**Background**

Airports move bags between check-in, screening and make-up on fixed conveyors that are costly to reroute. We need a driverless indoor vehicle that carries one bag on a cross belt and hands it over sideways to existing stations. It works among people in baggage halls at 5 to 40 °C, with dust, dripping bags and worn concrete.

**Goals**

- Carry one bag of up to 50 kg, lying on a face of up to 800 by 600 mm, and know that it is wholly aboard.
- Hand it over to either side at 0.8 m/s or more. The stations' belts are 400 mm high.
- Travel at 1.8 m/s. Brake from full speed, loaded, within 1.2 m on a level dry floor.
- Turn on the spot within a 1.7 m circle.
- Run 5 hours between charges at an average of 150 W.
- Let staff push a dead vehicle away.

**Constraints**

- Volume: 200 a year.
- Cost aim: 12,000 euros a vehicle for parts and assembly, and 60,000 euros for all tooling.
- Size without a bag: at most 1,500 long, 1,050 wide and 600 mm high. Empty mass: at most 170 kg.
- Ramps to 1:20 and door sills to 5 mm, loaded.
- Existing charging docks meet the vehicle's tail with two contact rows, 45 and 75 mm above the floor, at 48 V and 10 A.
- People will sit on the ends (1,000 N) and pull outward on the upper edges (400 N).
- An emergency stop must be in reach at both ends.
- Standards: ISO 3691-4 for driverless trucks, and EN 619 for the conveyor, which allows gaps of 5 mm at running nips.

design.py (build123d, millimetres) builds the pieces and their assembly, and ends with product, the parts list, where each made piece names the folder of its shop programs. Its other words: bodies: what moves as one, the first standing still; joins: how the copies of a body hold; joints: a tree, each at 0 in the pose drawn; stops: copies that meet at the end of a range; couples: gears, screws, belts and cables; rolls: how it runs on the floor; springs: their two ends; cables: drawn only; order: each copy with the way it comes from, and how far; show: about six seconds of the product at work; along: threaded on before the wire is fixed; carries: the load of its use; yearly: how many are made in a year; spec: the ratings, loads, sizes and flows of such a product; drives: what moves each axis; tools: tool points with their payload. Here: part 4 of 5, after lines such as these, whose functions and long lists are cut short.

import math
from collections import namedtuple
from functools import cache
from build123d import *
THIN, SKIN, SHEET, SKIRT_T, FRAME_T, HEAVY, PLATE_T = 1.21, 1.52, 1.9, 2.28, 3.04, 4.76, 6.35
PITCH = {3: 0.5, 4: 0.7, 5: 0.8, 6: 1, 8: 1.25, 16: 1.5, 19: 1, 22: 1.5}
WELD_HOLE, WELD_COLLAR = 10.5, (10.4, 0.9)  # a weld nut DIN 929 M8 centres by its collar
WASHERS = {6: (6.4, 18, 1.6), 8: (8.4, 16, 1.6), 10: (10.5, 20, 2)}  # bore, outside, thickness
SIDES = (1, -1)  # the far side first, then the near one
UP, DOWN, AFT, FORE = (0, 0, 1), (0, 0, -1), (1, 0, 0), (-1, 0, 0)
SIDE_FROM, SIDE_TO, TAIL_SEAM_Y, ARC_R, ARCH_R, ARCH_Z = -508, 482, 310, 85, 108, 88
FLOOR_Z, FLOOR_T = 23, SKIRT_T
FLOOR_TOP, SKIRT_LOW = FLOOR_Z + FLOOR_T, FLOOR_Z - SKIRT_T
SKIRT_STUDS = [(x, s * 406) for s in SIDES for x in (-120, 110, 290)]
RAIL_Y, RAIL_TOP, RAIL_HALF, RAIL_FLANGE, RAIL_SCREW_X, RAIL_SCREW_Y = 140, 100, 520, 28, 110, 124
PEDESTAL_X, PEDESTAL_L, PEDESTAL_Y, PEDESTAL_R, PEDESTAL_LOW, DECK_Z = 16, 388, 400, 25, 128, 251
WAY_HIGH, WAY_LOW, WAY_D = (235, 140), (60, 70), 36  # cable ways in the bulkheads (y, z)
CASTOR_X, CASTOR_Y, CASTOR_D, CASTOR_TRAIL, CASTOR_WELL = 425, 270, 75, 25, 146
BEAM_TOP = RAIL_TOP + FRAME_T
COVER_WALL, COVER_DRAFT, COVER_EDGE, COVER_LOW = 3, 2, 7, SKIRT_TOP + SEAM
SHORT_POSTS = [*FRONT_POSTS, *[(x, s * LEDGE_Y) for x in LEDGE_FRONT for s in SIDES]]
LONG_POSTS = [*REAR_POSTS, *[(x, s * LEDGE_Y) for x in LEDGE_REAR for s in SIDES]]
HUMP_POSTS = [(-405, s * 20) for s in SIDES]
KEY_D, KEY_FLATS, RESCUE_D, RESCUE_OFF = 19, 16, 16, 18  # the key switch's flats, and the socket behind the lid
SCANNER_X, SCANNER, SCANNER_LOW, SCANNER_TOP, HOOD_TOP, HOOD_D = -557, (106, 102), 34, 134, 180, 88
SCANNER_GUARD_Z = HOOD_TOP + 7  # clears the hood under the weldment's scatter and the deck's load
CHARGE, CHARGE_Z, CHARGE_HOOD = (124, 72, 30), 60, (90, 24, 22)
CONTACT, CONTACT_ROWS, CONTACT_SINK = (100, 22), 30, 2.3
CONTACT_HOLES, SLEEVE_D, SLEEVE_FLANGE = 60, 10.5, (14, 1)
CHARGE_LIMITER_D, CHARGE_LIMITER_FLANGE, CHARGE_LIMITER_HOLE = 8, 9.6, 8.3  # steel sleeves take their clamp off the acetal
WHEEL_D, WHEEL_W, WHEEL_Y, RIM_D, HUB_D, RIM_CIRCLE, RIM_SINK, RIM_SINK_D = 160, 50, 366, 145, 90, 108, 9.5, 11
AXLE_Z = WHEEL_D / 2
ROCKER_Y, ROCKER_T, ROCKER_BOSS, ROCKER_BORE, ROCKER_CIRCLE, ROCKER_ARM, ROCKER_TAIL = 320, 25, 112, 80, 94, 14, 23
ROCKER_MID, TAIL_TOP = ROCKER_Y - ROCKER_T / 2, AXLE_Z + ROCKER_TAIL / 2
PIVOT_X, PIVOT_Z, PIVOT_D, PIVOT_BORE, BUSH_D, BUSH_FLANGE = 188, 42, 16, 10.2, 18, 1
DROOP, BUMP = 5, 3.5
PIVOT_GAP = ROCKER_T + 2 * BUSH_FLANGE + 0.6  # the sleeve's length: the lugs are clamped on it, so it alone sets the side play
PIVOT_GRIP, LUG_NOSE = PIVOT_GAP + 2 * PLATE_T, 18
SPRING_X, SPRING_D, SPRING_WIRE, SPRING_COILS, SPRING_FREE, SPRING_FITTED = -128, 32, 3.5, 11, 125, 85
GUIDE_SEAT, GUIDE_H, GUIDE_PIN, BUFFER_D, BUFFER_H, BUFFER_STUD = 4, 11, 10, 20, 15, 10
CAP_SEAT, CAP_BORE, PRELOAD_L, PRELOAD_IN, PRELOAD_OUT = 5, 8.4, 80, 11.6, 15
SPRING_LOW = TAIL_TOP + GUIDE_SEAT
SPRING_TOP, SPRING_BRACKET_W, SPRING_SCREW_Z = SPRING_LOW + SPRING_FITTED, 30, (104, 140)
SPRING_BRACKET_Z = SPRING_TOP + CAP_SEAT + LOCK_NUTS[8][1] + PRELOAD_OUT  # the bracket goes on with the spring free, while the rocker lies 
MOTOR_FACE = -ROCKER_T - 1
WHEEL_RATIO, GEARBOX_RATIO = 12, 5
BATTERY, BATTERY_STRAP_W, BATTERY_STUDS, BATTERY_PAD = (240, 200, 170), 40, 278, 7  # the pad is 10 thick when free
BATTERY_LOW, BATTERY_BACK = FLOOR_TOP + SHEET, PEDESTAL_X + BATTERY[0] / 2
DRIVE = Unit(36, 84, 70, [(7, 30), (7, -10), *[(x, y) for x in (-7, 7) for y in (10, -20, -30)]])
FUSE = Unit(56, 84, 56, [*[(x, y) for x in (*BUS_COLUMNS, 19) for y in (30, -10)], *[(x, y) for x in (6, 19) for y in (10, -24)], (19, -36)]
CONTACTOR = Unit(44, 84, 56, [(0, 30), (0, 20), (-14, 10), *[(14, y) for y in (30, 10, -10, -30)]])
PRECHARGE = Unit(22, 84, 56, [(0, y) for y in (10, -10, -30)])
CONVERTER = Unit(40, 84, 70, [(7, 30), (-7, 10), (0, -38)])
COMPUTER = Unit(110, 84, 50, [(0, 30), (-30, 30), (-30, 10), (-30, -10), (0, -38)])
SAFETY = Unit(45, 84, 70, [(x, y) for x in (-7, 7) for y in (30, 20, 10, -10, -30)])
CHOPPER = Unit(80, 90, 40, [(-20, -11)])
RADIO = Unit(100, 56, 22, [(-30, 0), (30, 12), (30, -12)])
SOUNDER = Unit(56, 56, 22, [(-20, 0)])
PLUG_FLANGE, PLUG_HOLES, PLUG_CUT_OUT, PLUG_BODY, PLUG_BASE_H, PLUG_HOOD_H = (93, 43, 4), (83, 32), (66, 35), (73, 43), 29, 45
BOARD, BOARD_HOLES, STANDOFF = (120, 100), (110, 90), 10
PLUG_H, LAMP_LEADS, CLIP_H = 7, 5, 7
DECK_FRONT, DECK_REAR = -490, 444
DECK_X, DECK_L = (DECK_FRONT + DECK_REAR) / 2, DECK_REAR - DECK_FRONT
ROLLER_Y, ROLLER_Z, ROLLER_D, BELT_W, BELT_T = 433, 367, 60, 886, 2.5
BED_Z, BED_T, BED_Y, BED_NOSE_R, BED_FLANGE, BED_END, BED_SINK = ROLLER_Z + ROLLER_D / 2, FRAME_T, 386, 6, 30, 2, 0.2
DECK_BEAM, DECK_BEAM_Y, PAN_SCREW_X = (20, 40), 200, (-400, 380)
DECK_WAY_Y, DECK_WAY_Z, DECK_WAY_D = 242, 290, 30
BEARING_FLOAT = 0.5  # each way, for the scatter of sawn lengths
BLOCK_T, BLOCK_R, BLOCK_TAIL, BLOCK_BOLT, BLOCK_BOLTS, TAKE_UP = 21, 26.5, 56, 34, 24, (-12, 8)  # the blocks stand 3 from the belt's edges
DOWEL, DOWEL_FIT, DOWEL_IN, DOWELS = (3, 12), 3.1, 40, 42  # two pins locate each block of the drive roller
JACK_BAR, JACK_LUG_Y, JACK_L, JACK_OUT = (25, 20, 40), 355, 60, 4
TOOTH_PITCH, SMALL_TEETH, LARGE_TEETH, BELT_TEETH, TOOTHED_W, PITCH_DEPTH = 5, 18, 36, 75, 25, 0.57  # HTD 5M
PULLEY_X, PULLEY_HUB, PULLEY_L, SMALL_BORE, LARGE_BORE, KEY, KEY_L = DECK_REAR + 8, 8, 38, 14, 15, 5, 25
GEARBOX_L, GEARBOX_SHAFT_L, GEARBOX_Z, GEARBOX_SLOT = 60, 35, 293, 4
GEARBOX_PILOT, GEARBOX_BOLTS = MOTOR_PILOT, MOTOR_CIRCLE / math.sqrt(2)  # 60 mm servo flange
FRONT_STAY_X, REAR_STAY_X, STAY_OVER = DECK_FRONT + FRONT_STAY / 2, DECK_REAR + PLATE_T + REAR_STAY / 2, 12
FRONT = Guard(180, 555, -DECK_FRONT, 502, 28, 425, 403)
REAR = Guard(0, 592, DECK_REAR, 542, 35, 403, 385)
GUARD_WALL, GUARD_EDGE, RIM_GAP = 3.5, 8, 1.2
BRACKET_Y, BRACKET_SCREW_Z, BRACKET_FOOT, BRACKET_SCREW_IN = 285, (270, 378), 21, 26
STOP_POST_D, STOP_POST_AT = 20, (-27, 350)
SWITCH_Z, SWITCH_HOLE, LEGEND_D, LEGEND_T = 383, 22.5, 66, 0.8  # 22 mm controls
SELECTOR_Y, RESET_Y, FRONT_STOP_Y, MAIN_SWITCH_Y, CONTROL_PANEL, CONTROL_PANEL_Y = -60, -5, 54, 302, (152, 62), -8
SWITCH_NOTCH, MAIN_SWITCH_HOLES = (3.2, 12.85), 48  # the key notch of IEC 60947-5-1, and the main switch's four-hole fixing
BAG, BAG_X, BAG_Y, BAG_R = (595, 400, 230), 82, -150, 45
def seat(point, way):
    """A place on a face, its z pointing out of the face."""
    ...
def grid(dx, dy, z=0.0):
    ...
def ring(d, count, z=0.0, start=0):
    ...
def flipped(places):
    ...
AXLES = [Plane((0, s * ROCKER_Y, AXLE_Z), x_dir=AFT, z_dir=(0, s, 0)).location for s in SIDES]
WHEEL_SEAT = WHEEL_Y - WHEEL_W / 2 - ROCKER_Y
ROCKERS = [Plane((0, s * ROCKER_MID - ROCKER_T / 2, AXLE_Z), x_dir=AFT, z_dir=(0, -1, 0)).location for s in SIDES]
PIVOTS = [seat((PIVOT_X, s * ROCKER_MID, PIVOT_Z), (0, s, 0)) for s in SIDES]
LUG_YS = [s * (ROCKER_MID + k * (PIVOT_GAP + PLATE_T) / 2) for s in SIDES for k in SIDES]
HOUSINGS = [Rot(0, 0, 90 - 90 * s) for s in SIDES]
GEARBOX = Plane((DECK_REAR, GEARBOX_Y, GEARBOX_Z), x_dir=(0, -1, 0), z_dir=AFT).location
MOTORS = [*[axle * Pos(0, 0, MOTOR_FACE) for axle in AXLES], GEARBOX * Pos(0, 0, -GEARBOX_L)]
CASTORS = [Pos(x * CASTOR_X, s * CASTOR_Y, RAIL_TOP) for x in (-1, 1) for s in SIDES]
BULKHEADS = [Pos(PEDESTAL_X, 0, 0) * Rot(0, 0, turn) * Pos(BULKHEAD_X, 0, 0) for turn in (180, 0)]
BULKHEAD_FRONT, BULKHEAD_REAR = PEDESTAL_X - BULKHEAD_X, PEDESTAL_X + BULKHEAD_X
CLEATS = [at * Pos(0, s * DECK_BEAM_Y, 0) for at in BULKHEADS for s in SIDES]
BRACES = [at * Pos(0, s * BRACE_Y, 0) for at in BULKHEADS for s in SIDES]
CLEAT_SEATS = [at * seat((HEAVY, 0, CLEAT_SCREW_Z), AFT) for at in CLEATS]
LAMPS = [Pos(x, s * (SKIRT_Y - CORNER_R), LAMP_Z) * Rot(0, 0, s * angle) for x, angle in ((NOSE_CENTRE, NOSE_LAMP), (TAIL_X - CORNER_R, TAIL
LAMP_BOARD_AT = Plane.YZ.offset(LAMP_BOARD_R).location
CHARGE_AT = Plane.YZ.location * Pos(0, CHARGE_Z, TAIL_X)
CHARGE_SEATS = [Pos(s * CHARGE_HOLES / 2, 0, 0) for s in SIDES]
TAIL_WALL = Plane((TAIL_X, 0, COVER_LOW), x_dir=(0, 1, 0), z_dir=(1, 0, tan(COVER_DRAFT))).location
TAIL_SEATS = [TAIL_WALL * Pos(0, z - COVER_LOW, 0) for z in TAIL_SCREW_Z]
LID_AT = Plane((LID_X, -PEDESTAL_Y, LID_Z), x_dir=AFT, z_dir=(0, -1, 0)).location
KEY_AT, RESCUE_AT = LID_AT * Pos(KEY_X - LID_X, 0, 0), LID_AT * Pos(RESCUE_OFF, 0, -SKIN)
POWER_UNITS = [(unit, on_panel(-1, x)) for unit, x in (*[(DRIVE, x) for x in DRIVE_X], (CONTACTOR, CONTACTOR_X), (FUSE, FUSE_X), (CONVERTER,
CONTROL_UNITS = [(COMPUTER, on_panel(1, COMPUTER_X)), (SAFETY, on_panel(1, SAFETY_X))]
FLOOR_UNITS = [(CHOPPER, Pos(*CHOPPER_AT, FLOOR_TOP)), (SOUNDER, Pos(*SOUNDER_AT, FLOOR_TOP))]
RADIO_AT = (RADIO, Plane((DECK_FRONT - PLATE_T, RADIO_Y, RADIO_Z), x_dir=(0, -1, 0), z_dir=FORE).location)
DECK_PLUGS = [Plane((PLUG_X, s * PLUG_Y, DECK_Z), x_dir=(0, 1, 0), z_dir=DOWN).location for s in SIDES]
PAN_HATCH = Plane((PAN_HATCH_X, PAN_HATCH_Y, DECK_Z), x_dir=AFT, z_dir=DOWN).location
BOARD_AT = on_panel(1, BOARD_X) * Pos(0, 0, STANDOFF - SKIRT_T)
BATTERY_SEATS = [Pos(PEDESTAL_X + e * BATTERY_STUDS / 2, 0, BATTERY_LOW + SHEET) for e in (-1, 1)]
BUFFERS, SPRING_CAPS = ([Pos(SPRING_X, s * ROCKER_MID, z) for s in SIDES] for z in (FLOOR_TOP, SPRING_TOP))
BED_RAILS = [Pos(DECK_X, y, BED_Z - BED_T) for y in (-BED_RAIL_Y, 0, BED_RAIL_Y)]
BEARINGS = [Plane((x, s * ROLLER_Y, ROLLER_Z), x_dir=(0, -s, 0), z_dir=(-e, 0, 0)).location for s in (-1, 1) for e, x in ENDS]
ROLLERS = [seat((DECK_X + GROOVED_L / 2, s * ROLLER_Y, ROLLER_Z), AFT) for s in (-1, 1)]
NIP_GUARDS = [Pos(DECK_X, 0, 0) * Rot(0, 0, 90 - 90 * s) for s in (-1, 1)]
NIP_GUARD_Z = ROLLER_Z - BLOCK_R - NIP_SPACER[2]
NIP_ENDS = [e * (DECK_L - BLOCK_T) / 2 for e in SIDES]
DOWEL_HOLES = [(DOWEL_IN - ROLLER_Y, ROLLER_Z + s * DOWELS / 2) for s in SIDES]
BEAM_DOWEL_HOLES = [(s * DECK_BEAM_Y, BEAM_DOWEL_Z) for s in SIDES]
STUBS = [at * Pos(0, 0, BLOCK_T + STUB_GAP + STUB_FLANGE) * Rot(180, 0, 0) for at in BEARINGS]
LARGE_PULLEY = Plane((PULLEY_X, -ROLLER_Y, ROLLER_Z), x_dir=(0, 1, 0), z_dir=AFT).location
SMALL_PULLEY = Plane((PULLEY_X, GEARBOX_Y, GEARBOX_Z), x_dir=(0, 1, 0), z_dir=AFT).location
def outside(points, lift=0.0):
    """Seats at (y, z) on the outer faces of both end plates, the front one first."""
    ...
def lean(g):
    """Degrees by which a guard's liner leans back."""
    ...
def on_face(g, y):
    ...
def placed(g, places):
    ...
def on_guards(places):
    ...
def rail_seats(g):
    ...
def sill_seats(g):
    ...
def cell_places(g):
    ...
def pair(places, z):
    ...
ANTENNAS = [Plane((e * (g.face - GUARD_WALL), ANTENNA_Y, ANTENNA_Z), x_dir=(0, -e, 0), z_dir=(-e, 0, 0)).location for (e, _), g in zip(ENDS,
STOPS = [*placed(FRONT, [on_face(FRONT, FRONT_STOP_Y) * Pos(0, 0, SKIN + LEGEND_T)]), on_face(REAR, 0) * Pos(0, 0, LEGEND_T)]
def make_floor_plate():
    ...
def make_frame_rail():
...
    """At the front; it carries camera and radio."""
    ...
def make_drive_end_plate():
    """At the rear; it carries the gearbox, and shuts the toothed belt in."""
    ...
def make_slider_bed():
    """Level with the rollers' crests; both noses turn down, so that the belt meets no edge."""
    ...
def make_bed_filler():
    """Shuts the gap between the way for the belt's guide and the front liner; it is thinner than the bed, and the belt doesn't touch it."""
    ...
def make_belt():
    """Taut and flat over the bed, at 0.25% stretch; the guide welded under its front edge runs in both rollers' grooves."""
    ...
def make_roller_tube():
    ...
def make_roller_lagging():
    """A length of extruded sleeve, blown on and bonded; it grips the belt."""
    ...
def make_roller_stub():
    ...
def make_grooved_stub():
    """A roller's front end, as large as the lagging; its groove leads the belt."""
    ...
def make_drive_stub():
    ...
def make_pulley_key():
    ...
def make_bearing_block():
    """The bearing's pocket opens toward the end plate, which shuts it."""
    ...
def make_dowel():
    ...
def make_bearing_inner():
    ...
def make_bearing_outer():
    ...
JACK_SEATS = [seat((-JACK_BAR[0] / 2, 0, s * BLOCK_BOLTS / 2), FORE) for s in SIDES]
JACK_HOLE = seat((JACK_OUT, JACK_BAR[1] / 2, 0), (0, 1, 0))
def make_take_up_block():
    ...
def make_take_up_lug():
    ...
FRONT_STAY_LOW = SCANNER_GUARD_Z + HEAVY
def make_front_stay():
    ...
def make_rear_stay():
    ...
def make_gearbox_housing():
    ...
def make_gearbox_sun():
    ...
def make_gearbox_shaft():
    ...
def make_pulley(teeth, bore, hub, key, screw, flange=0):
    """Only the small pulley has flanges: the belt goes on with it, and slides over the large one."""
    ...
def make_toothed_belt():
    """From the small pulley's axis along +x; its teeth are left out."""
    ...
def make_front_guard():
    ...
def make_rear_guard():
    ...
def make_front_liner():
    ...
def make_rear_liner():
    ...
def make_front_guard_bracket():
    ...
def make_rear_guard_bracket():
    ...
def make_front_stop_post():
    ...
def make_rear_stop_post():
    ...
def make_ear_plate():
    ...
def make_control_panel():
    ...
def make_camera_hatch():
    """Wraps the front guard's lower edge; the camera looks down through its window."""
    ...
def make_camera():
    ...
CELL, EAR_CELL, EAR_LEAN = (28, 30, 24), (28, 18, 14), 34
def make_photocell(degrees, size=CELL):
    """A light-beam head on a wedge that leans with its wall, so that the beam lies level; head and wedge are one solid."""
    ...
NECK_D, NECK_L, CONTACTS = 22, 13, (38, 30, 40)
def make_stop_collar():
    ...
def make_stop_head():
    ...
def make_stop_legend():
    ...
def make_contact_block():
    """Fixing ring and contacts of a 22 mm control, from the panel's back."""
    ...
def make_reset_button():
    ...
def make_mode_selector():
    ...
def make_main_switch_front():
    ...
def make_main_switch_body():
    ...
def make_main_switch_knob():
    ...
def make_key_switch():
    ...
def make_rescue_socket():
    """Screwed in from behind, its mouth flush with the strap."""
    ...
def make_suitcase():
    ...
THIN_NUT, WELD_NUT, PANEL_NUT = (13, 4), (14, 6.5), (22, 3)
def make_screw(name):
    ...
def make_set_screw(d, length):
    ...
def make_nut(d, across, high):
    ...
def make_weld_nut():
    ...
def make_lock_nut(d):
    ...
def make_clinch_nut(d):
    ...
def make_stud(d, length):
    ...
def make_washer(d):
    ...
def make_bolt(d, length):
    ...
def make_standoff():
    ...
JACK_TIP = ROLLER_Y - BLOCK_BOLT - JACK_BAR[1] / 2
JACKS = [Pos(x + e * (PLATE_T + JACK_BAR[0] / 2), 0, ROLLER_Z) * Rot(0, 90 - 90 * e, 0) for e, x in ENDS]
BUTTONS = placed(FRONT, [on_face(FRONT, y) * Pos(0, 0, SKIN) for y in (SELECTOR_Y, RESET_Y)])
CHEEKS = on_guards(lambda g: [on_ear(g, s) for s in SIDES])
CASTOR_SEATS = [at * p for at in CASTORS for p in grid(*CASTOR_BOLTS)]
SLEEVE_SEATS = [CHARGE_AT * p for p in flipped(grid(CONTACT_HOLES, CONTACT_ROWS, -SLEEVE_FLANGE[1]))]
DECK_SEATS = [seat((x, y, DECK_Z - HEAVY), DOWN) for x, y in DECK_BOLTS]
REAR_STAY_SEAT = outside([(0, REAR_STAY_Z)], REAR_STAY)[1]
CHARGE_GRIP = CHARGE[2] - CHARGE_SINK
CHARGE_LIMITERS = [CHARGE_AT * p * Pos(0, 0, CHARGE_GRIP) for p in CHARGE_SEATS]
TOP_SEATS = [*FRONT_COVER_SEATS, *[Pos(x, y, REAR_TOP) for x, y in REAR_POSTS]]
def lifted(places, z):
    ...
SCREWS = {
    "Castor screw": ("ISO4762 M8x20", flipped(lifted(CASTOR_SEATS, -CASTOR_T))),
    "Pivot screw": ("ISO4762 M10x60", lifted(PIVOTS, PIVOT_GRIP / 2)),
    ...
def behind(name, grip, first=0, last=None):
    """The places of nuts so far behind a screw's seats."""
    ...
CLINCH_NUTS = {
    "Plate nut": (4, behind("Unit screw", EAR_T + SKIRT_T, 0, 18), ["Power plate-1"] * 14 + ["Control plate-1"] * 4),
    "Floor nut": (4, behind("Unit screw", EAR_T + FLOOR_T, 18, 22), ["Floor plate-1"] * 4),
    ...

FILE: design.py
# Cable clips: on the floor, under the castor beams, inside the bulkheads and on the drive end plate
WAY_FLOOR, WAY_BEAM, GAP_FRONT, GAP_REAR = FLOOR_TOP + CLIP_H, RAIL_TOP - CLIP_H, BULKHEAD_FRONT + FRAME_T + CLIP_H, BULKHEAD_REAR - FRAME_T - CLIP_H
LAMP_FEED, LAMP_LINK_X, NOSE_LINK_X, LAMP_LINK_Y, CHARGE_LEAD_Y, CROSSING_Y = (370, 350), 545, -645, 230, (54, 30), 70
STOP_WAY_Z, SUPPLY_WAY_Z, MOTOR_WAY_Z, SCANNER_LEAD_Y = 194, 214, 154, (0, 22)
LEAD_WAY_Z, LEAD_CLIP_Y = (308, 329), 110


def clip(point, way, along):
    return Plane(point, x_dir=along, z_dir=way).location


def crossing(x, way, z):
    return [clip((x, s * CROSSING_Y, z), way, (0, 1, 0)) for s in SIDES]


CABLE_CLIPS = [
    *[("Floor plate-1", clip((e * LAMP_FEED[0], LAMP_FEED[1], FLOOR_TOP), UP, AFT)) for e in SIDES],
    *[("Floor plate-1", clip((e * LAMP_LINK_X, s * LAMP_LINK_Y, FLOOR_TOP), UP, (0, 1, 0))) for e in SIDES for s in SIDES],
    *[("Floor plate-1", clip((x, 0, FLOOR_TOP), UP, (0, 1, 0))) for x in (NOSE_LINK_X, LAMP_LINK_X)],
    *[("Castor beam-1", clip((-CASTOR_X, y, RAIL_TOP), DOWN, AFT)) for y in SCANNER_LEAD_Y], *[("Castor beam-2", clip((CASTOR_X, y, RAIL_TOP), DOWN, AFT)) for y in CHARGE_LEAD_Y],
    *[("Bulkhead-1", at) for z in (STOP_WAY_Z, SUPPLY_WAY_Z) for at in crossing(GAP_FRONT - CLIP_H, AFT, z)],
    *[("Bulkhead-2", at) for z in (STOP_WAY_Z, SUPPLY_WAY_Z) for at in crossing(GAP_REAR + CLIP_H, FORE, z)],
]
LEAD_CLIPS = [clip((DECK_REAR + PLATE_T, s * LEAD_CLIP_Y, z), AFT, (0, 1, 0)) for z in LEAD_WAY_Z for s in SIDES]


def clinch_nuts(name):
    d, places, _ = CLINCH_NUTS[name]
    return each(places, make_clinch_nut(d))


def each(places, piece):
    return [place * piece for place in places]


def screws(name):
    standard, seats = SCREWS[name]
    return each(seats, make_screw(standard))


HUB_SCREWS = {"large": (33, 5, 8), "small": (24, 4, 5)}  # pulley hub, set screw and its length
TOOTHED_AT = Plane((SMALL_PULLEY * Pos(0, 0, (PULLEY_L + PULLEY_HUB) / 2)).position, x_dir=LARGE_PULLEY.position - SMALL_PULLEY.position, z_dir=AFT).location

if __name__ == "__main__":
    assembly = Compound(children=[
        Location() * make_floor_plate(),  # Floor plate-1
        *each([Rot(0, 0, 0), Rot(0, 0, 180)], make_frame_rail()),  # Frame rail
        *each(BULKHEADS, make_bulkhead()),  # Bulkhead
        *each(BRACES, make_plate_brace()),  # Plate brace
        *each([Pos(e * CASTOR_X, 0, RAIL_TOP) for e in (-1, 1)], make_castor_beam()),  # Castor beam
        *each([Pos(PIVOT_X, y, PIVOT_Z) * Rot(90, 0, 0) for y in LUG_YS], make_pivot_lug()),  # Pivot lug
        Location() * make_nose_skirt(),  # Nose skirt-1
        Location() * make_tail_skirt(),  # Tail skirt-1
        Location() * make_far_tail_corner(),  # Far tail corner-1

        Location() * make_near_tail_corner(),  # Near tail corner-1
        Location() * make_far_side_skirt(),  # Far side skirt-1
        Location() * make_near_side_skirt(),  # Near side skirt-1
        *each([Pos(x, y, SKIRT_LOW) for x, y in SKIRT_STUDS], make_stud(5, 12)),  # Skirt stud
        *each([Pos(x, y, FLOOR_TOP) for x, y in SKIRT_STUDS], make_lock_nut(5)),  # Skirt nut
        TAIL_WALL * Pos(0, 0, -COVER_WALL) * make_tail_tab(),  # Tail tab-1
        *each([Pos(x, y, FLOOR_TOP) for x, y in SHORT_POSTS], make_short_post()),  # Short post
        *each([Pos(x, y, FLOOR_TOP) for x, y in LONG_POSTS], make_long_post()),  # Long post
        *each([Pos(x, y, BEAM_TOP) for x, y in HUMP_POSTS], make_hump_post()),  # Hump post
        *each(lifted(CASTOR_SEATS, FRAME_T), make_weld_nut()),  # Castor nut
        *each(flipped(lifted(CLEAT_SEATS, -HEAVY - FRAME_T)), make_weld_nut()),  # Cleat nut
        *each(CASTORS, make_castor_plate()),  # Castor plate
        *each(CASTORS, make_castor_fork()),  # Castor fork
        *each(CASTORS, make_castor_wheels()),  # Castor wheels
        *each(ROCKERS, make_rocker()),  # Rocker
        *each([at * Rot(turn, 0, 0) * Pos(0, 0, ROCKER_T / 2) for at in PIVOTS for turn in (0, 180)], make_pivot_bush()),  # Pivot bush
        *each(lifted(PIVOTS, -PIVOT_GAP / 2), make_pivot_sleeve()),  # Pivot sleeve
        *each(behind("Pivot screw", PIVOT_GRIP), make_washer(10)),  # Pivot washer
        *each(behind("Pivot screw", PIVOT_GRIP + WASHERS[10][2]), make_lock_nut(10)),  # Pivot nut
        *each(AXLES, make_reducer_housing()),  # Reducer housing
        *each(AXLES, make_reducer_hub()),  # Reducer hub
        *each(MOTORS[:2], make_reducer_sun()),  # Reducer sun
        *each(MOTORS, make_servo_motor()),  # Servo motor
        *each(MOTORS, make_servo_rotor()),  # Servo rotor
        *each([at * Pos(0, 0, WHEEL_SEAT) for at in AXLES], make_wheel_rim()),  # Wheel rim
        *each([at * Pos(0, 0, WHEEL_SEAT) for at in AXLES], make_tyre()),  # Tyre
        *each([Pos(SPRING_X, s * ROCKER_MID, TAIL_TOP) for s in SIDES], make_spring_guide()),  # Spring guide
        *each([Pos(SPRING_X, s * ROCKER_MID, SPRING_LOW) for s in SIDES], make_rocker_spring()),  # Rocker spring
        *each([Pos(SPRING_X, s * ROCKER_MID, 0) for s in SIDES], make_spring_bracket()),  # Spring bracket
        *each(SPRING_CAPS, make_spring_cap()),  # Spring cap
        *each([Pos(SPRING_X, s * ROCKER_MID, SPRING_BRACKET_Z + PLATE_T) for s in SIDES], make_nut(8, *THIN_NUT)),  # Preload nut
        *each(lifted(SPRING_CAPS, CAP_SEAT), make_lock_nut(8)),  # Setting nut
        *each([Pos(SPRING_X, s * ROCKER_MID, TAIL_TOP + GUIDE_H) for s in SIDES], make_bump_buffer()),  # Bump buffer
        *each(BUFFERS, make_buffer()),  # Buffer
        *each(lifted(BUFFERS, -FLOOR_T), make_stud(6, 8)),  # Buffer stud
        *each(HOUSINGS, make_wheel_housing()),  # Wheel housing
        Pos(PEDESTAL_X, 0, FLOOR_TOP) * make_battery_tray(),  # Battery tray-1
        Pos(PEDESTAL_X, 0, BATTERY_LOW) * make_battery(),  # Battery-1
        Pos(PEDESTAL_X, 0, BATTERY_LOW) * make_battery_strap(),  # Battery strap-1
        Pos(PEDESTAL_X, 0, BATTERY_LOW + BATTERY[2]) * make_battery_pad(),  # Battery pad-1
        *each(lifted(BATTERY_SEATS, -2 * SHEET - FLOOR_T), make_stud(6, 16)),  # Battery stud
        *each(BATTERY_SEATS, make_lock_nut(6)),  # Battery nut
        *each([at for _, at in CABLE_CLIPS], make_cable_clip(5)),  # Cable clip
        *each(crossing(GAP_FRONT - CLIP_H, AFT, MOTOR_WAY_Z), make_cable_clip(7)),  # Motor cable clip
        *each(LEAD_CLIPS, make_cable_clip(5.5)),  # Lead clip
        Location() * make_power_plate(),  # Power plate-1
        Location() * make_control_plate(),  # Control plate-1
        *each([at for _, at in POWER_UNITS[:3]], make_unit(DRIVE, 6)),  # Servo drive
        POWER_UNITS[3][1] * make_unit(CONTACTOR),  # Contactor-1
        POWER_UNITS[4][1] * make_unit(FUSE),  # Main fuse-1
        POWER_UNITS[5][1] * make_unit(CONVERTER, 6),  # Converter-1
        POWER_UNITS[6][1] * make_unit(PRECHARGE),  # Precharge relay-1
        CONTROL_UNITS[0][1] * make_unit(COMPUTER, 5),  # Computer-1
        CONTROL_UNITS[1][1] * make_unit(SAFETY),  # Safety controller-1
        FLOOR_UNITS[0][1] * make_unit(CHOPPER, 4),  # Brake chopper-1
        FLOOR_UNITS[1][1] * make_unit(SOUNDER),  # Sounder-1
        RADIO_AT[1] * make_unit(RADIO),  # Radio-1
        *each(ANTENNAS, make_antenna()),  # Antenna
        BOARD_AT * make_interface_board(),  # Interface board-1
        *each([BOARD_AT * p for p in grid(*BOARD_HOLES, -STANDOFF)], make_standoff()),  # Standoff
        Plane.YZ.location * Pos(0, 0, BULKHEAD_REAR) * make_static_strap(),  # Static strap-1
        *each([seat((BULKHEAD_FRONT, *WAY_HIGH), FORE), seat((BULKHEAD_REAR, *WAY_HIGH), AFT), seat((BULKHEAD_REAR, *WAY_LOW), AFT)], make_grommet(WAY_D, FRAME_T)),  # Bulkhead grommet
        Location() * make_scanner_bracket(),  # Scanner bracket-1
        Pos(SCANNER_X, 0, 0) * make_scanner_body(),  # Scanner body-1
        Pos(SCANNER_X, 0, 0) * make_scanner_hood(),  # Scanner hood-1
        Pos(0, 0, SCANNER_GUARD_Z) * make_scanner_guard(),  # Scanner guard-1
        *each(LAMPS, make_lamp_lens()),  # Lamp lens
        *each([at * LAMP_BOARD_AT for at in LAMPS], make_lamp_board()),  # Lamp board
        CHARGE_AT * make_charge_block(),  # Charge block-1
        *each(CHARGE_LIMITERS, make_limiter(CHARGE_GRIP, CHARGE_LIMITER_D, CHARGE_LIMITER_FLANGE)),  # Charge block limiter
        *each([CHARGE_AT * p for p in lifted(CHARGE_SEATS, CHARGE[2])], make_counterbore_cap()),  # Counterbore cap
        *each([CHARGE_AT * Pos(0, s * CONTACT_ROWS / 2, CONTACT_FLOOR) for s in SIDES], make_charge_contact()),  # Charge contact
        *each([CHARGE_AT * p for p in grid(CONTACT_HOLES, CONTACT_ROWS)], make_contact_sleeve()),  # Contact sleeve
        *each(SLEEVE_SEATS[:2], make_ring_terminal()),  # Ring terminal
        Location() * make_front_cover(),  # Front cover-1
        Location() * make_rear_cover(),  # Rear cover-1
        *each([*TOP_SEATS, *TAIL_SEATS], make_limiter(COVER_WALL)),  # Cover limiter
        Location() * make_far_wheel_cover(),  # Far wheel cover-1
        Location() * make_near_wheel_cover(),  # Near wheel cover-1
        *each([Pos(0, s * (LEDGE_EDGE + LIP_W / 2), ARCH_Z) * Rot(90, 0, 0) for s in SIDES], make_arch_lip()),  # Arch lip
        Location() * make_far_pedestal_side(),  # Far pedestal side-1
        Location() * make_near_pedestal_side(),  # Near pedestal side-1
        LID_AT * make_service_lid(),  # Service lid-1
        LID_AT * Pos(0, 0, -SKIN) * make_lid_strap(),  # Lid strap-1
        RESCUE_AT * make_rescue_socket(),  # Rescue socket-1
        KEY_AT * make_key_switch(),  # Key switch-1
        KEY_AT * Pos(0, 0, -SKIN) * Rot(180, 0, 0) * make_nut(19, *PANEL_NUT),  # Key switch nut-1
        Pos(FRONT_STAY_X, 0, FRONT_STAY_LOW) * make_front_stay(),  # Front stay-1
        Pos(REAR_STAY_X, 0, BEAM_TOP) * make_rear_stay(),  # Rear stay-1
        REAR_STAY_SEAT * make_washer(6),  # Stay washer-1
        *each(CLEATS, make_deck_cleat()),  # Deck cleat
        *each([*DECK_SEATS, *CLEAT_SEATS], make_washer(8)),  # Deck washer
        Location() * make_deck_pan(),  # Deck pan-1
        PAN_HATCH * make_pan_hatch(),  # Pan hatch-1
        DECK_PLUGS[0] * make_deck_socket(),  # Signal socket-1
        DECK_PLUGS[1] * make_deck_socket(),  # Power socket-1
        DECK_PLUGS[0] * Pos(0, 0, PLUG_BASE_H) * make_deck_plug(),  # Signal plug-1
        DECK_PLUGS[1] * Pos(0, 0, PLUG_BASE_H) * make_deck_plug(),  # Power plug-1
        *each(lifted(DECK_PLUGS, PLUG_BASE_H), make_locking_lever()),  # Locking lever
        *each([Pos(DECK_X, s * DECK_BEAM_Y, DECK_Z + SHEET) for s in SIDES], make_deck_beam()),  # Deck beam
        *each(BED_RAILS, make_bed_rail()),  # Bed rail
        Plane.YZ.offset(DECK_FRONT - PLATE_T).location * make_end_plate(),  # End plate-1
        Plane.YZ.offset(DECK_REAR).location * make_drive_end_plate(),  # Drive end plate-1
        *each(outside([(s * DECK_WAY_Y, DECK_WAY_Z) for s in SIDES]), make_grommet(DECK_WAY_D, PLATE_T)),  # End plate grommet
        Location() * make_slider_bed(),  # Slider bed-1
        Location() * make_bed_filler(),  # Bed filler-1
        Pos(DECK_X, 0, 0) * make_belt(),  # Belt-1
        *each(ROLLERS, make_roller_tube()),  # Roller tube
        *each(ROLLERS, make_roller_lagging()),  # Roller lagging
        *each(STUBS[::2], make_grooved_stub()),  # Grooved stub
        STUBS[3] * make_roller_stub(),  # Roller stub-1
        STUBS[1] * make_drive_stub(),  # Drive stub-1
        *each(BEARINGS, make_bearing_block()),  # Bearing block
        *each(lifted(BEARINGS, BEARING_FLOAT), make_bearing_inner()),  # Bearing inner ring
        *each(lifted(BEARINGS, BEARING_FLOAT), make_bearing_outer()),  # Bearing outer ring
        *each([at * Pos(0, ROLLER_Y - BLOCK_BOLT, 0) for at in JACKS], make_take_up_block()),  # Take-up block
        *each([at * Pos(0, JACK_LUG_Y, 0) for at in JACKS], make_take_up_lug()),  # Take-up lug
        *each([at * seat((JACK_OUT, JACK_TIP - JACK_L, 0), (0, -1, 0)) for at in JACKS], make_bolt(8, JACK_L)),  # Jack screw
        *each([at * seat((JACK_OUT, JACK_LUG_Y - JACK_BAR[1] / 2, 0), (0, -1, 0)) for at in JACKS], make_nut(8, *THIN_NUT)),  # Jack nut
        GEARBOX * make_gearbox_housing(),  # Gearbox housing-1
        MOTORS[2] * make_gearbox_sun(),  # Gearbox sun-1
        GEARBOX * make_gearbox_shaft(),  # Gearbox shaft-1
        SMALL_PULLEY * make_pulley(SMALL_TEETH, SMALL_BORE, HUB_SCREWS["small"][0], KEY, HUB_SCREWS["small"][1], flange=1.5),  # Small pulley-1
        LARGE_PULLEY * make_pulley(LARGE_TEETH, LARGE_BORE, HUB_SCREWS["large"][0], KEY, HUB_SCREWS["large"][1]),  # Large pulley-1
        SMALL_PULLEY * seat((0, SMALL_BORE / 2 + HUB_SCREWS["small"][2], PULLEY_HUB / 2), (0, 1, 0)) * make_set_screw(*HUB_SCREWS["small"][1:]),  # Small set screw-1
        LARGE_PULLEY * seat((0, LARGE_BORE / 2 + HUB_SCREWS["large"][2], PULLEY_HUB / 2), (0, 1, 0)) * make_set_screw(*HUB_SCREWS["large"][1:]),  # Large set screw-1
        LARGE_PULLEY * make_pulley_key(),  # Pulley key-1
        TOOTHED_AT * make_toothed_belt(),  # Toothed belt-1
        *each(outside(DOWEL_HOLES, -PLATE_T - DOWEL[1] / 2), make_dowel()),  # Block dowel
        *each(outside(BEAM_DOWEL_HOLES, -PLATE_T - DOWEL[1] / 2), make_dowel()),  # Beam dowel
        *each(NIP_GUARDS, make_nip_guard()),  # Nip guard
        *each([at * Pos(x, ROLLER_Y, NIP_GUARD_Z) for at in NIP_GUARDS for x in NIP_ENDS], make_nip_spacer()),  # Nip spacer
        *each(placed(FRONT, [Pos(0, s * BRACKET_Y, 0) for s in SIDES]), make_front_guard_bracket()),  # Front guard bracket
        *each([Pos(0, s * BRACKET_Y, 0) for s in SIDES], make_rear_guard_bracket()),  # Rear guard bracket
        outside([STOP_POST_AT])[0] * make_front_stop_post(),  # Front stop post-1
        outside([STOP_POST_AT])[1] * make_rear_stop_post(),  # Rear stop post-1
        Rot(0, 0, FRONT.turn) * make_front_guard(),  # Front guard-1
        Location() * make_rear_guard(),  # Rear guard-1
        *each(on_guards(sill_seats), make_limiter(GUARD_WALL)),  # Sill limiter
        *each(on_guards(rail_seats), make_rail_limiter()),  # Rail limiter
        Rot(0, 0, FRONT.turn) * make_front_liner(),  # Front liner-1
        Location() * make_rear_liner(),  # Rear liner-1
        *each(CHEEKS, make_ear_plate()),  # Ear plate
        *each([at * Pos(0, 0, -GUARD_WALL) for at in CHEEKS], make_photocell(EAR_LEAN, EAR_CELL)),  # Ear photocell
        *each(placed(FRONT, cell_places(FRONT)), make_photocell(lean(FRONT))),  # Beam sender
        *each(cell_places(REAR), make_photocell(lean(REAR))),  # Beam receiver
        Rot(0, 0, FRONT.turn) * make_camera(),  # Camera-1
        Rot(0, 0, FRONT.turn) * make_camera_hatch(),  # Camera hatch-1
        Rot(0, 0, FRONT.turn) * on_face(FRONT, 0) * make_control_panel(),  # Control panel-1
        BUTTONS[0] * make_mode_selector(),  # Mode selector-1
        BUTTONS[1] * make_reset_button(),  # Reset button-1
        *each([at * Pos(0, 0, -SKIN - GUARD_WALL) for at in BUTTONS], make_contact_block()),  # Button contacts
        *each(STOPS, make_stop_legend()),  # Stop legend
        *each(STOPS, make_stop_collar()),  # Stop collar
        *each(STOPS, make_stop_head()),  # Stop head
        *each([at * Pos(0, 0, -LEGEND_T - panel - GUARD_WALL) for at, panel in zip(STOPS, (SKIN, 0))], make_contact_block()),  # Stop contacts
        on_face(REAR, MAIN_SWITCH_Y) * make_main_switch_front(),  # Main switch front-1
        on_face(REAR, MAIN_SWITCH_Y) * make_main_switch_knob(),  # Main switch knob-1
        on_face(REAR, MAIN_SWITCH_Y) * Pos(0, 0, -GUARD_WALL) * make_main_switch_body(),  # Main switch body-1
        Pos(BAG_X, BAG_Y, BED_Z + BELT_T) * make_suitcase(),  # Suitcase-1
        *screws("Castor screw"),  # Castor screw
        *screws("Pivot screw"),  # Pivot screw
        *screws("Reducer screw"),  # Reducer screw
        *screws("Motor screw"),  # Motor screw
        *screws("Rim screw"),  # Rim screw
        *screws("Spring bracket screw"),  # Spring bracket screw
        *screws("Scanner foot screw"),  # Scanner foot screw
        *screws("Scanner screw"),  # Scanner screw
        *screws("Unit screw"),  # Unit screw
        *screws("Board screw"),  # Board screw
        *screws("Plate screw"),  # Plate screw
        *screws("Brace screw"),  # Brace screw
        *screws("Preload screw"),  # Preload screw
        *screws("Housing screw"),  # Housing screw
        *screws("Static strap screw"),  # Static strap screw
        *screws("Lamp screw"),  # Lamp screw
        *screws("Contact screw"),  # Contact screw
        *screws("Charge block screw"),  # Charge block screw
        *screws("Pedestal screw"),  # Pedestal screw
        *screws("Lid screw"),  # Lid screw
        *screws("Cover screw"),  # Cover screw
        *screws("Tail screw"),  # Tail screw
        *screws("Scanner guard screw"),  # Scanner guard screw
        *screws("Stay screw"),  # Stay screw
        *screws("Rear stay screw"),  # Rear stay screw
        *screws("Deck frame screw"),  # Deck frame screw
        *screws("Deck bolt"),  # Deck bolt
        *screws("Cleat screw"),  # Cleat screw
        *screws("Nip guard screw"),  # Nip guard screw
        *screws("Pan screw"),  # Pan screw
        *screws("Pan hatch screw"),  # Pan hatch screw
        *screws("Flange screw"),  # Flange screw
        *screws("Bed screw"),  # Bed screw
        *screws("Filler screw"),  # Filler screw
        *screws("Block screw"),  # Block screw
        *screws("Take-up screw"),  # Take-up screw
        *screws("Lug screw"),  # Lug screw
        *screws("Gearbox screw"),  # Gearbox screw
        *screws("Bracket screw"),  # Bracket screw
        *screws("Stop post screw"),  # Stop post screw
        *screws("Camera screw"),  # Camera screw
        *screws("Sill screw"),  # Sill screw
        *screws("Rail screw"),  # Rail screw
        *screws("Main switch screw"),  # Main switch screw
        *screws("Photocell screw"),  # Photocell screw
        *screws("Ear screw"),  # Ear screw
        *screws("Hatch screw"),  # Hatch screw
        *each(behind("Hatch screw", THIN + GUARD_WALL), make_lock_nut(4)),  # Hatch nut
        *clinch_nuts("Plate nut"),  # Plate nut
        *clinch_nuts("Floor nut"),  # Floor nut
        *clinch_nuts("Housing nut"),  # Housing nut
        *clinch_nuts("Rail nut"),  # Rail nut
        *clinch_nuts("Bulkhead nut"),  # Bulkhead nut
        *clinch_nuts("Charge block nut"),  # Charge block nut
        *clinch_nuts("Scanner nut"),  # Scanner nut
        *clinch_nuts("Tail nut"),  # Tail nut
        *clinch_nuts("Pan hatch nut"),  # Pan hatch nut
        *clinch_nuts("Flange nut"),  # Flange nut
    ])


# ================================================================ Product
STEEL, GALVANISED, STAINLESS, BAR_ALLOY, SHEET_ALLOY = "mild steel S235", "galvanised steel DX51D", "stainless steel 304", "aluminium 6061-T6", "aluminium 5052-H32"
GREY, ORANGE, BLACK, YELLOW, RED = "#3a3c38", "#f09a2a", "#1c1c1c", "#e8c21a", "#d0261e"
MADE = {
    (STEEL, f"{GREY} paint"): ["Floor plate", "Frame rail", "Bulkhead", "Plate brace", "Pivot lug", "Nose skirt", "Tail skirt", "Tail tab", "Short post", "Long post", "Hump post", "Far tail corner", "Near tail corner",
                               "Far side skirt", "Near side skirt", "Far wheel cover", "Near wheel cover", "Arch lip", "Far pedestal side", "Near pedestal side", "Service lid", "Lid strap"],
    ("structural steel S355", f"{GREY} paint"): ["Castor beam"],
    (STEEL, f"{BLACK} paint"): ["Scanner guard"],
    (STEEL, "zinc steel"): ["Spring bracket", "Scanner bracket", "Roller tube", "Roller stub", "Grooved stub", "Drive stub", "Deck cleat", "Take-up block", "Take-up lug", "Front guard bracket", "Rear guard bracket"],
    (GALVANISED, "zinc steel"): ["Battery tray", "Battery strap", "Power plate", "Control plate"],
    (STAINLESS, "stainless steel"): ["Pivot sleeve", "Front liner", "Rear liner", "Ear plate"],
    (BAR_ALLOY, "aluminium"): ["Rocker", "Spring cap", "Deck beam", "Bed rail", "End plate", "Drive end plate", "Bearing block", "Front stop post", "Rear stop post"],
    (BAR_ALLOY, f"{BLACK} paint"): ["Front stay", "Rear stay", "Nip spacer"],
    (SHEET_ALLOY, "#282927 paint"): ["Deck pan", "Pan hatch", "Bed filler"],
    ("aluminium 6063-T6", "#282927 paint"): ["Nip guard"],
    (SHEET_ALLOY, f"{ORANGE} paint"): ["Camera hatch"],
    (SHEET_ALLOY, "aluminium"): ["Control panel", "Slider bed", "Wheel housing"],
    ("ABS", f"{GREY} plastic"): ["Front cover", "Rear cover"],
    ("ABS", f"{ORANGE} plastic"): ["Front guard", "Rear guard"],
    ("acetal (POM)", f"{BLACK} plastic"): ["Spring guide", "Charge block"],
    ("copper", "nickel"): ["Charge contact"],
    ("brass C360", "brass"): ["Contact sleeve"],
    ("PC", "#8fffd0 plastic"): ["Lamp lens"],
    ("rubber NBR", "black rubber"): ["Roller lagging"],
    ("spring steel", "blackened steel"): ["Rocker spring"],
    ("FR4", "green plastic"): ["Interface board", "Lamp board"],
}


def thread(d, at, length, male=False):
    """A thread from a place down its z."""
    return {"male": male, "d": d, "pitch": PITCH[d], "from": list(at.position), "to": list((at * Pos(0, 0, -length)).position)}


def tapped(places, d, length):
    return [thread(d, at, length) for at in places]


def motor_threads(z):
    return tapped(flipped([Pos(0, 0, z) * p for p in MOTOR_HOLES]), 5, 11)


def bought(name, material, finish, grams, threads=None):
    return {"bought": name, "material": material, "finish": finish, "grams": grams, **({"threads": threads} if threads else {})}


def set_screw_thread(pulley, bore):
    hub, d, _ = HUB_SCREWS[pulley]
    return [thread(d, seat((0, hub / 2, PULLEY_HUB / 2), (0, 1, 0)), (hub - bore) / 2)]


CASTOR = "twin-wheel swivel castor 75 mm, polyurethane on 2RS ball bearings, sealed swivel head, plate 100 x 85, 150 kg"
REDUCER = "planetary hub reducer 12:1, 40 N m, 1.5 kN radial, sealed"
WHEEL = "drive wheel 160 x 50, polyurethane 92 Shore A cast and bonded on a blasted, primed aluminium rim, bore 90, 6 holes, 250 kg"

GEARBOX_UNIT = "planetary gearbox 5:1, frame 60, 16 N m, keyed shaft"
SERVO = "brushless servo motor 48 V 400 W, 1.27 N m, 3000 rpm, with 24 V spring brake and two-channel safety encoder"
SCANNER_UNIT = "safety laser scanner 24 V 7 W, 270 degrees, with range data on Ethernet"
STOP = "emergency stop button 22 mm, twist release, 2 NC"
MAIN_SWITCH = "rotary main switch 60 V DC 100 A, plate 64, four-hole fixing"
POWER_POLES, SIGNAL_POLES = "2 x 100 A, 3 x 40 A and 12 x 10 A", "2 x Ethernet and 36 x 4 A"
DARK, PLASTIC = f"{BLACK} plastic", "PA6-GF30"
NECK, RING = [thread(NECK_D, Pos(), NECK_L, male=True)], [thread(NECK_D, Pos(), 11)]
BOUGHT = {
    "Castor plate": bought(CASTOR, "steel", "zinc steel", 480),
    "Castor fork": bought(CASTOR, "steel", "zinc steel", 330),
    "Castor wheels": bought(CASTOR, "PA6", DARK, 260),  # polyurethane treads on nylon centres
    "Castor nut": bought("weld nut DIN 929 M8", "mild steel", f"{GREY} paint", 6, [thread(8, Pos(0, 0, WELD_NUT[1]), WELD_NUT[1] + WELD_COLLAR[1])]),
    "Cleat nut": bought("weld nut DIN 929 M8", "mild steel", f"{GREY} paint", 6, [thread(8, Pos(0, 0, WELD_NUT[1]), WELD_NUT[1] + WELD_COLLAR[1])]),
    "Pivot bush": bought("flanged composite dry bush 16 x 18 x 12", "phosphor bronze", "bronze", 7),  # steel back, bronze and PTFE
    "Pivot washer": {"bought": "ISO7089 M10"},
    "Pivot nut": {"bought": "ISO7040 M10"},
    "Preload nut": {"bought": "ISO4035 M8"},
    "Setting nut": {"bought": "ISO7040 M8"},
    "Skirt stud": {"bought": "STUD M5x12"},
    "Skirt nut": {"bought": "ISO7040 M5"},
    "Buffer stud": {"bought": "STUD M6x8"},
    "Battery stud": {"bought": "STUD M6x16"},
    "Battery nut": {"bought": "ISO7040 M6"},
    "Hatch nut": {"bought": "ISO10511 M4"},
    "Deck washer": {"bought": "ISO7089 M8"},
    "Stay washer": bought("large or penny washer ISO7093 M6, 18 x 1.6, zinc steel", "mild steel", "zinc steel", 2.8),
    "Reducer housing": bought(REDUCER, "steel", "steel", 1500, [*tapped(ring(ROCKER_CIRCLE, 6, HUB_FLANGE), 6, HUB_FLANGE), *motor_threads(MOTOR_FACE)]),
    "Reducer hub": bought(REDUCER, "steel", "steel", 1400, tapped(ring(RIM_CIRCLE, 6, WHEEL_SEAT), 6, HUB_FLANGE)),
    "Reducer sun": bought(REDUCER, "steel", "steel", 200),
    "Wheel rim": bought(WHEEL, "aluminium", "aluminium", 1320),
    "Tyre": bought(WHEEL, "TPU", "black rubber", 210),
    "Servo motor": bought(SERVO, "aluminium", f"{BLACK} paint", 1470),
    "Servo rotor": bought(SERVO, "steel", "steel", 180),
    "Buffer": bought("rubber stop buffer 20 x 15, steel foot tapped M6", "rubber", "black rubber", 12, tapped(flipped([Pos()]), 6, 7)),
    "Bump buffer": bought("rubber stop buffer 20 x 15, steel foot with stud M6 x 10", "rubber", "black rubber", 12, [thread(6, Pos(), BUFFER_STUD, male=True)]),
    "Battery": bought("LiFePO4 battery 48 V 20 Ah, 80 A peak, with protection board, thermistors, fused outputs and handles", "ABS", DARK, 10500),
    "Battery pad": bought("self-adhesive EPDM foam strip 40 x 10", "foam", "black rubber", 12),
    "Ring terminal": bought("ring terminal M6, bent 90 degrees, for 2.5 mm2", "copper", "nickel", 2),
    "Cable clip": bought("self-adhesive tie mount 19 x 19 with cable tie", "PA6", DARK, 1),
    "Motor cable clip": bought("self-adhesive tie mount 19 x 19 with heavy cable tie", "PA6", DARK, 1),
    "Lead clip": bought("self-adhesive tie mount 19 x 19 with heavy cable tie", "PA6", DARK, 1),
    "Servo drive": bought("servo drive 48 V, 10 A rated, 30 A peak, CANopen Safety, safe stop 1, safe speed, safe brake output", "aluminium", "aluminium", 330),
    "Contactor": bought("safety contactor 48 V DC 100 A, coil 24 V, mirror contact", PLASTIC, "grey plastic", 380),
    "Precharge relay": bought("precharge relay 48 V DC with 22 ohm 50 W resistor, coil 24 V, mirror contact", PLASTIC, "grey plastic", 110),
    "Main fuse": bought("fuse box 80 V DC with plus and minus bus bars 100 A; fuses 80 A, four of 30 A, and 5 A", PLASTIC, DARK, 280),
    "Converter": bought("DC-DC converter 48 V to 24 V 150 W", "aluminium", "aluminium", 380),
    "Computer": bought("fanless vehicle computer 24 V 25 W, with inertial sensor, Ethernet and CAN", "aluminium", f"{BLACK} paint", 650),
    "Safety controller": bought("two-channel safety controller 24 V 5 W, with CANopen Safety and delayed outputs", "PC", f"{YELLOW} plastic", 300),
    "Brake chopper": bought("brake chopper 48 V, cuts in at 57 V, with 2.2 ohm resistor, 50 W, 1.4 kW peak", "aluminium", "aluminium", 420),
    "Radio": bought("WLAN client radio 24 V 4 W, two RP-SMA ports", "ABS", "white plastic", 130),
    "Antenna": bought("self-adhesive WLAN dipole antenna 2.4 and 5 GHz, with coaxial lead", "ABS", DARK, 10),
    "Sounder": bought("warning sounder 24 V 1 W", "ABS", DARK, 60),
    "Standoff": {"bought": "STANDOFF M3x10"},
    "Static strap": bought("static discharge strap 20 x 3, conductive rubber", "rubber", "black rubber", 6),
    "Bulkhead grommet": bought("rubber grommet for a 36 mm hole", "rubber", "black rubber", 4),
    "Power socket": bought(f"panel housing 10B with sealed back, male inserts {POWER_POLES}", "aluminium", "grey paint", 175),
    "Power plug": bought(f"hood 10B with gland, finger-safe female inserts {POWER_POLES}", "aluminium", "grey paint", 230),
    "Signal socket": bought(f"panel housing 10B with sealed back, male inserts {SIGNAL_POLES}", "aluminium", "grey paint", 155),
    "Signal plug": bought(f"hood 10B with gland, finger-safe female inserts {SIGNAL_POLES}", "aluminium", "grey paint", 210),
    "Locking lever": bought("locking lever for a 10B housing, stainless spring clip", "stainless steel", "stainless steel", 35),
    "Counterbore cap": bought("EPDM stopper for a 10 mm hole, 10.5 x 8", "rubber", "black rubber", 0.8),
    "End plate grommet": bought("rubber grommet for a 30 mm hole", "rubber", "black rubber", 4),
    "Scanner body": bought(SCANNER_UNIT, "aluminium", f"{YELLOW} paint", 1050, tapped(SCANNER_SEATS, 5, 10)),
    "Scanner hood": bought(SCANNER_UNIT, "PC", DARK, 150),
    "Cover limiter": bought("flanged compression limiter M5 x 3, outside 7", "steel", "blackened steel", 1.3),
    "Sill limiter": bought("flanged compression limiter M5 x 3.5, outside 7", "steel", "blackened steel", 1.3),
    "Charge block limiter": bought("flanged compression limiter M5 x 10, outside 8", "stainless steel", "stainless steel", 2.5),
    "Rail limiter": bought("compression limiter M6 x 3.5, outside 10", "steel", "zinc steel", 1.3),
    "Rescue socket": bought("panel socket M12, 2 poles, 24 V 4 A, rear mounting M16 x 1.5", "brass", "nickel", 20, [thread(RESCUE_D, Pos(), HEAVY, male=True)]),
    "Key switch": bought("key switch 19 mm with two flats, 2 changeover and 2 NC, 24 V 2 A", "zinc", "chrome", 45, [thread(KEY_D, Pos(), 14, male=True)]),
    "Key switch nut": bought("panel nut M19 x 1", "brass", "nickel", 4, [thread(19, Pos(0, 0, PANEL_NUT[1]), PANEL_NUT[1])]),
    "Belt": bought(f"endless conveyor belt {BELT_W} x 2.5 with K8 V-guide, PVC on polyester, 4 N/mm at 1%, flame retardant, antistatic", "rubber", "black rubber", 4650),
    "Bearing inner ring": {"bought": "BEARING 6004"},
    "Bearing outer ring": {"bought": "BEARING 6004"},
    "Block dowel": {"bought": "ISO2338 3x12"},
    "Beam dowel": {"bought": "ISO2338 3x12"},
    "Jack screw": {"bought": f"ISO4017 M8x{JACK_L}"},
    "Jack nut": {"bought": "ISO4035 M8"},
    "Gearbox housing": bought(GEARBOX_UNIT, "aluminium", "aluminium", 650, [*tapped(grid(GEARBOX_BOLTS, GEARBOX_BOLTS), 5, 11), *motor_threads(-GEARBOX_L)]),
    "Gearbox sun": bought(GEARBOX_UNIT, "steel", "steel", 100),
    "Gearbox shaft": bought(GEARBOX_UNIT, "steel", "steel", 150),
    "Small pulley": bought("timing pulley HTD 5M, 18 teeth, 25 mm belt, two flanges, bore 14, keyway", "steel", "steel", 110, set_screw_thread("small", SMALL_BORE)),
    "Large pulley": bought("timing pulley HTD 5M, 36 teeth, 25 mm belt, no flanges, bore 15, keyway", "aluminium", "aluminium", 200, set_screw_thread("large", LARGE_BORE)),
    "Small set screw": {"bought": "ISO4026 M4x5"},
    "Large set screw": {"bought": "ISO4026 M5x8"},
    "Pulley key": bought("parallel key DIN 6885 A 5 x 5 x 25", "steel", "steel", 5),
    "Toothed belt": bought("high-performance timing belt round-tooth 5 mm, 25 wide, endless, 375 long, 75 teeth, 1000 N working pull", "rubber", "black rubber", 35),
    "Ear photocell": bought("through-beam light sensor head 24 V 0.5 W", "ABS", DARK, 12, tapped(pair([Pos()], 0), 3, 7)),
    "Beam sender": bought("coded light beam sender 24 V 0.5 W, with loop-through plugs", "ABS", DARK, 25, tapped(pair([Pos()], 0), 3, 7)),
    "Beam receiver": bought("coded light beam receiver 24 V 0.5 W, PNP output, with 8-pole loop-through plugs", "ABS", DARK, 25, tapped(pair([Pos()], 0), 3, 7)),
    "Camera": bought("depth camera 24 V 5 W", "aluminium", DARK, 280),
    "Mode selector": bought("selector switch 22 mm with locating lug, 2 positions", PLASTIC, DARK, 22, NECK),
    "Reset button": bought("flush push button 22 mm", PLASTIC, "#55585a plastic", 18, NECK),
    "Button contacts": bought("fixing ring with contact block, 22 mm, 1 NO and 1 NC, 24 V 3 A", PLASTIC, "grey plastic", 25, RING),
    "Stop legend": bought("yellow legend disc 66 mm for an emergency stop", "PVC", f"{YELLOW} plastic", 3),
    "Stop collar": bought(STOP, PLASTIC, DARK, 20, NECK),
    "Stop head": bought(STOP, "PC", f"{RED} plastic", 18),
    "Stop contacts": bought("fixing ring with contact block, 22 mm, 2 NC, 24 V 3 A", PLASTIC, "grey plastic", 35, RING),
    "Main switch front": bought(MAIN_SWITCH, PLASTIC, DARK, 45),
    "Main switch knob": bought(MAIN_SWITCH, PLASTIC, DARK, 25),
    "Main switch body": bought("contact block of a rotary main switch, 60 V DC 100 A, tapped M4", PLASTIC, "grey plastic", 230, tapped(grid(MAIN_SWITCH_HOLES, MAIN_SWITCH_HOLES), 4, 10)),
    "Suitcase": {**bought("hard-shell cabin suitcase", "ABS", "#2a2826 plastic", 3000), "prop": True},
}
pieces = {name: {"folder": name.lower().replace(" ", "_").replace("-", "_"), "material": material, "finish": finish} for (material, finish), names in MADE.items() for name in names}
pieces |= BOUGHT | {name: {"bought": standard} for name, (standard, _) in SCREWS.items()} | {name: {"bought": f"CLINCH M{d}"} for name, (d, _, _) in CLINCH_NUTS.items()}
for name in ("Cover screw", "Tail screw", "Sill screw"):  # they clamp on steel limiters
    size = SCREWS[name][0].split()[1]
    pieces[name] = bought(f"flanged button head socket screw ISO 7380-2 {size}", "steel", "blackened steel", 3, [thread(5, Pos(), int(size.split("x")[1]), male=True)])
# Screws are bought with their lock on the thread. Those that stay in, between metal parts, are coated with an adhesive. That would crack ABS and polycarbonate
# and holds only once, so screws near plastics, and those that service undoes, have a dry patch. The rest have a lock nut, or form their own thread.
COATED = ("Castor screw", "Reducer screw", "Motor screw", "Spring bracket screw", "Housing screw", "Scanner foot screw", "Scanner screw", "Plate screw", "Brace screw",
          "Deck frame screw", "Deck bolt", "Nip guard screw", "Pan screw", "Flange screw", "Bed screw", "Filler screw", "Block screw", "Lug screw", "Bracket screw", "Stop post screw")
PLAIN = ("Pivot screw", "Preload screw", "Hatch screw", "Lamp screw")
for name in SCREWS:
    if name not in PLAIN:
        pieces[name]["bought"] += " with thread lock DIN 267-27" if name in COATED else " with nylon locking patch DIN 267-28"
for name in ("Photocell screw", "Ear screw", "Rail screw", "Bed screw", "Filler screw", "Hatch screw", "Contact screw", "Charge block screw"):
    pieces[name]["finish"] = "stainless steel"
pieces["Take-up lug"]["threads"] = [thread(8, JACK_HOLE, JACK_BAR[1]), *tapped(JACK_SEATS, 6, 16)]
pieces["Lid strap"]["threads"] = [thread(4, Pos(), HEAVY), thread(RESCUE_D, Pos(RESCUE_OFF, 0, 0), HEAVY)]


def copies(name, *numbers):
    return [f"{name}-{n}" for n in numbers]


def run(name, last, first=1):
    return copies(name, *range(first, last + 1))


def share(name, k, count):
    """The k-th set of so many copies, counted from 1."""
    return run(name, k * count, (k - 1) * count + 1)


# ---- What moves
DRIVE_SIDES = [(1, "right", 1), (2, "left", -1)]  # copy, name, side
CASTOR_NAMES = [f"{end} {side} castor" for end in ("front", "rear") for _, side, _ in DRIVE_SIDES]
STOP_NAMES, STOP_TRAVEL = ("front stop", "rear stop"), 5
ACROSS = (0, 1, 0)
bodies = {"frame": ["Floor plate-1"]}
joints, stops, couples, springs, drives = [], [], [], [], []


def hinge(name, on, at, axis, **more):
    joints.append({"name": name, "type": "hinge", "on": on, "moves": name, "at": list(at), "axis": list(axis), **more})


for k, side, s in DRIVE_SIDES:
    rocker, wheel, rotor = f"{side} rocker", f"{side} wheel", f"{side} rotor"
    bodies[rocker] = [f"Rocker-{k}", *share("Pivot bush", k, 2), f"Reducer housing-{k}", f"Servo motor-{k}", f"Spring guide-{k}", f"Bump buffer-{k}", *share("Reducer screw", k, 6), *share("Motor screw", k, 4)]
    bodies[wheel] = [f"Reducer hub-{k}", f"Wheel rim-{k}", f"Tyre-{k}", *share("Rim screw", k, 6)]
    bodies[rotor] = [f"Servo rotor-{k}", f"Reducer sun-{k}"]
    hinge(rocker, "frame", (PIVOT_X, s * ROCKER_MID, PIVOT_Z), ACROSS, range=[-DROOP, BUMP])
    hinge(wheel, rocker, (0, s * WHEEL_Y, AXLE_Z), ACROSS)
    hinge(rotor, rocker, (0, s * ROCKER_MID, AXLE_Z), ACROSS)
    stops += [{"joint": rocker, "at": -DROOP, "between": [f"Rocker-{k}", f"Buffer-{k}"]}, {"joint": rocker, "at": BUMP, "between": [f"Bump buffer-{k}", f"Preload screw-{k}"]}]
    springs.append({"copy": f"Rocker spring-{k}", "from": [rocker, [SPRING_X, s * ROCKER_MID, SPRING_LOW]], "to": ["frame", [SPRING_X, s * ROCKER_MID, SPRING_TOP]]})
    couples.append({"follows": rotor, "drive": wheel, "ratio": WHEEL_RATIO, "between": [f"Reducer sun-{k}", f"Reducer hub-{k}"], "unit": True})
    drives.append({"joint": wheel, "by": [f"Servo motor-{k}", f"Servo rotor-{k}"], "rated": 14, "peak": 35, "speed": 1500, "brake": True})

for k, (name, at) in enumerate(zip(CASTOR_NAMES, CASTORS), 1):
    bodies[name], bodies[f"{name} wheels"] = [f"Castor fork-{k}"], [f"Castor wheels-{k}"]
    hinge(name, "frame", at.position, UP)
    hinge(f"{name} wheels", name, (at * Pos(CASTOR_AXLE)).position, ACROSS)

bodies |= {"belt roller": ["Roller tube-1", "Roller lagging-1", "Grooved stub-1", "Drive stub-1", *run("Bearing inner ring", 2), "Large pulley-1", "Large set screw-1", "Pulley key-1"],
           "idler": ["Roller tube-2", "Roller lagging-2", "Grooved stub-2", "Roller stub-1", *copies("Bearing inner ring", 3, 4)],
           "gearbox shaft": ["Gearbox shaft-1", "Small pulley-1", "Small set screw-1"],
           "belt rotor": ["Servo rotor-3", "Gearbox sun-1"],
           "main switch": ["Main switch knob-1"],
           "bag": ["Suitcase-1"]}
hinge("belt roller", "frame", (DECK_X, -ROLLER_Y, ROLLER_Z), AFT)
hinge("idler", "frame", (DECK_X, ROLLER_Y, ROLLER_Z), AFT)
hinge("gearbox shaft", "frame", GEARBOX.position, AFT)
hinge("belt rotor", "frame", MOTORS[2].position, AFT)
hinge("main switch", "frame", on_face(REAR, MAIN_SWITCH_Y).position, AFT, range=[0, 90], holds_by=["Main switch knob-1", "Main switch front-1"])  # by its own detent
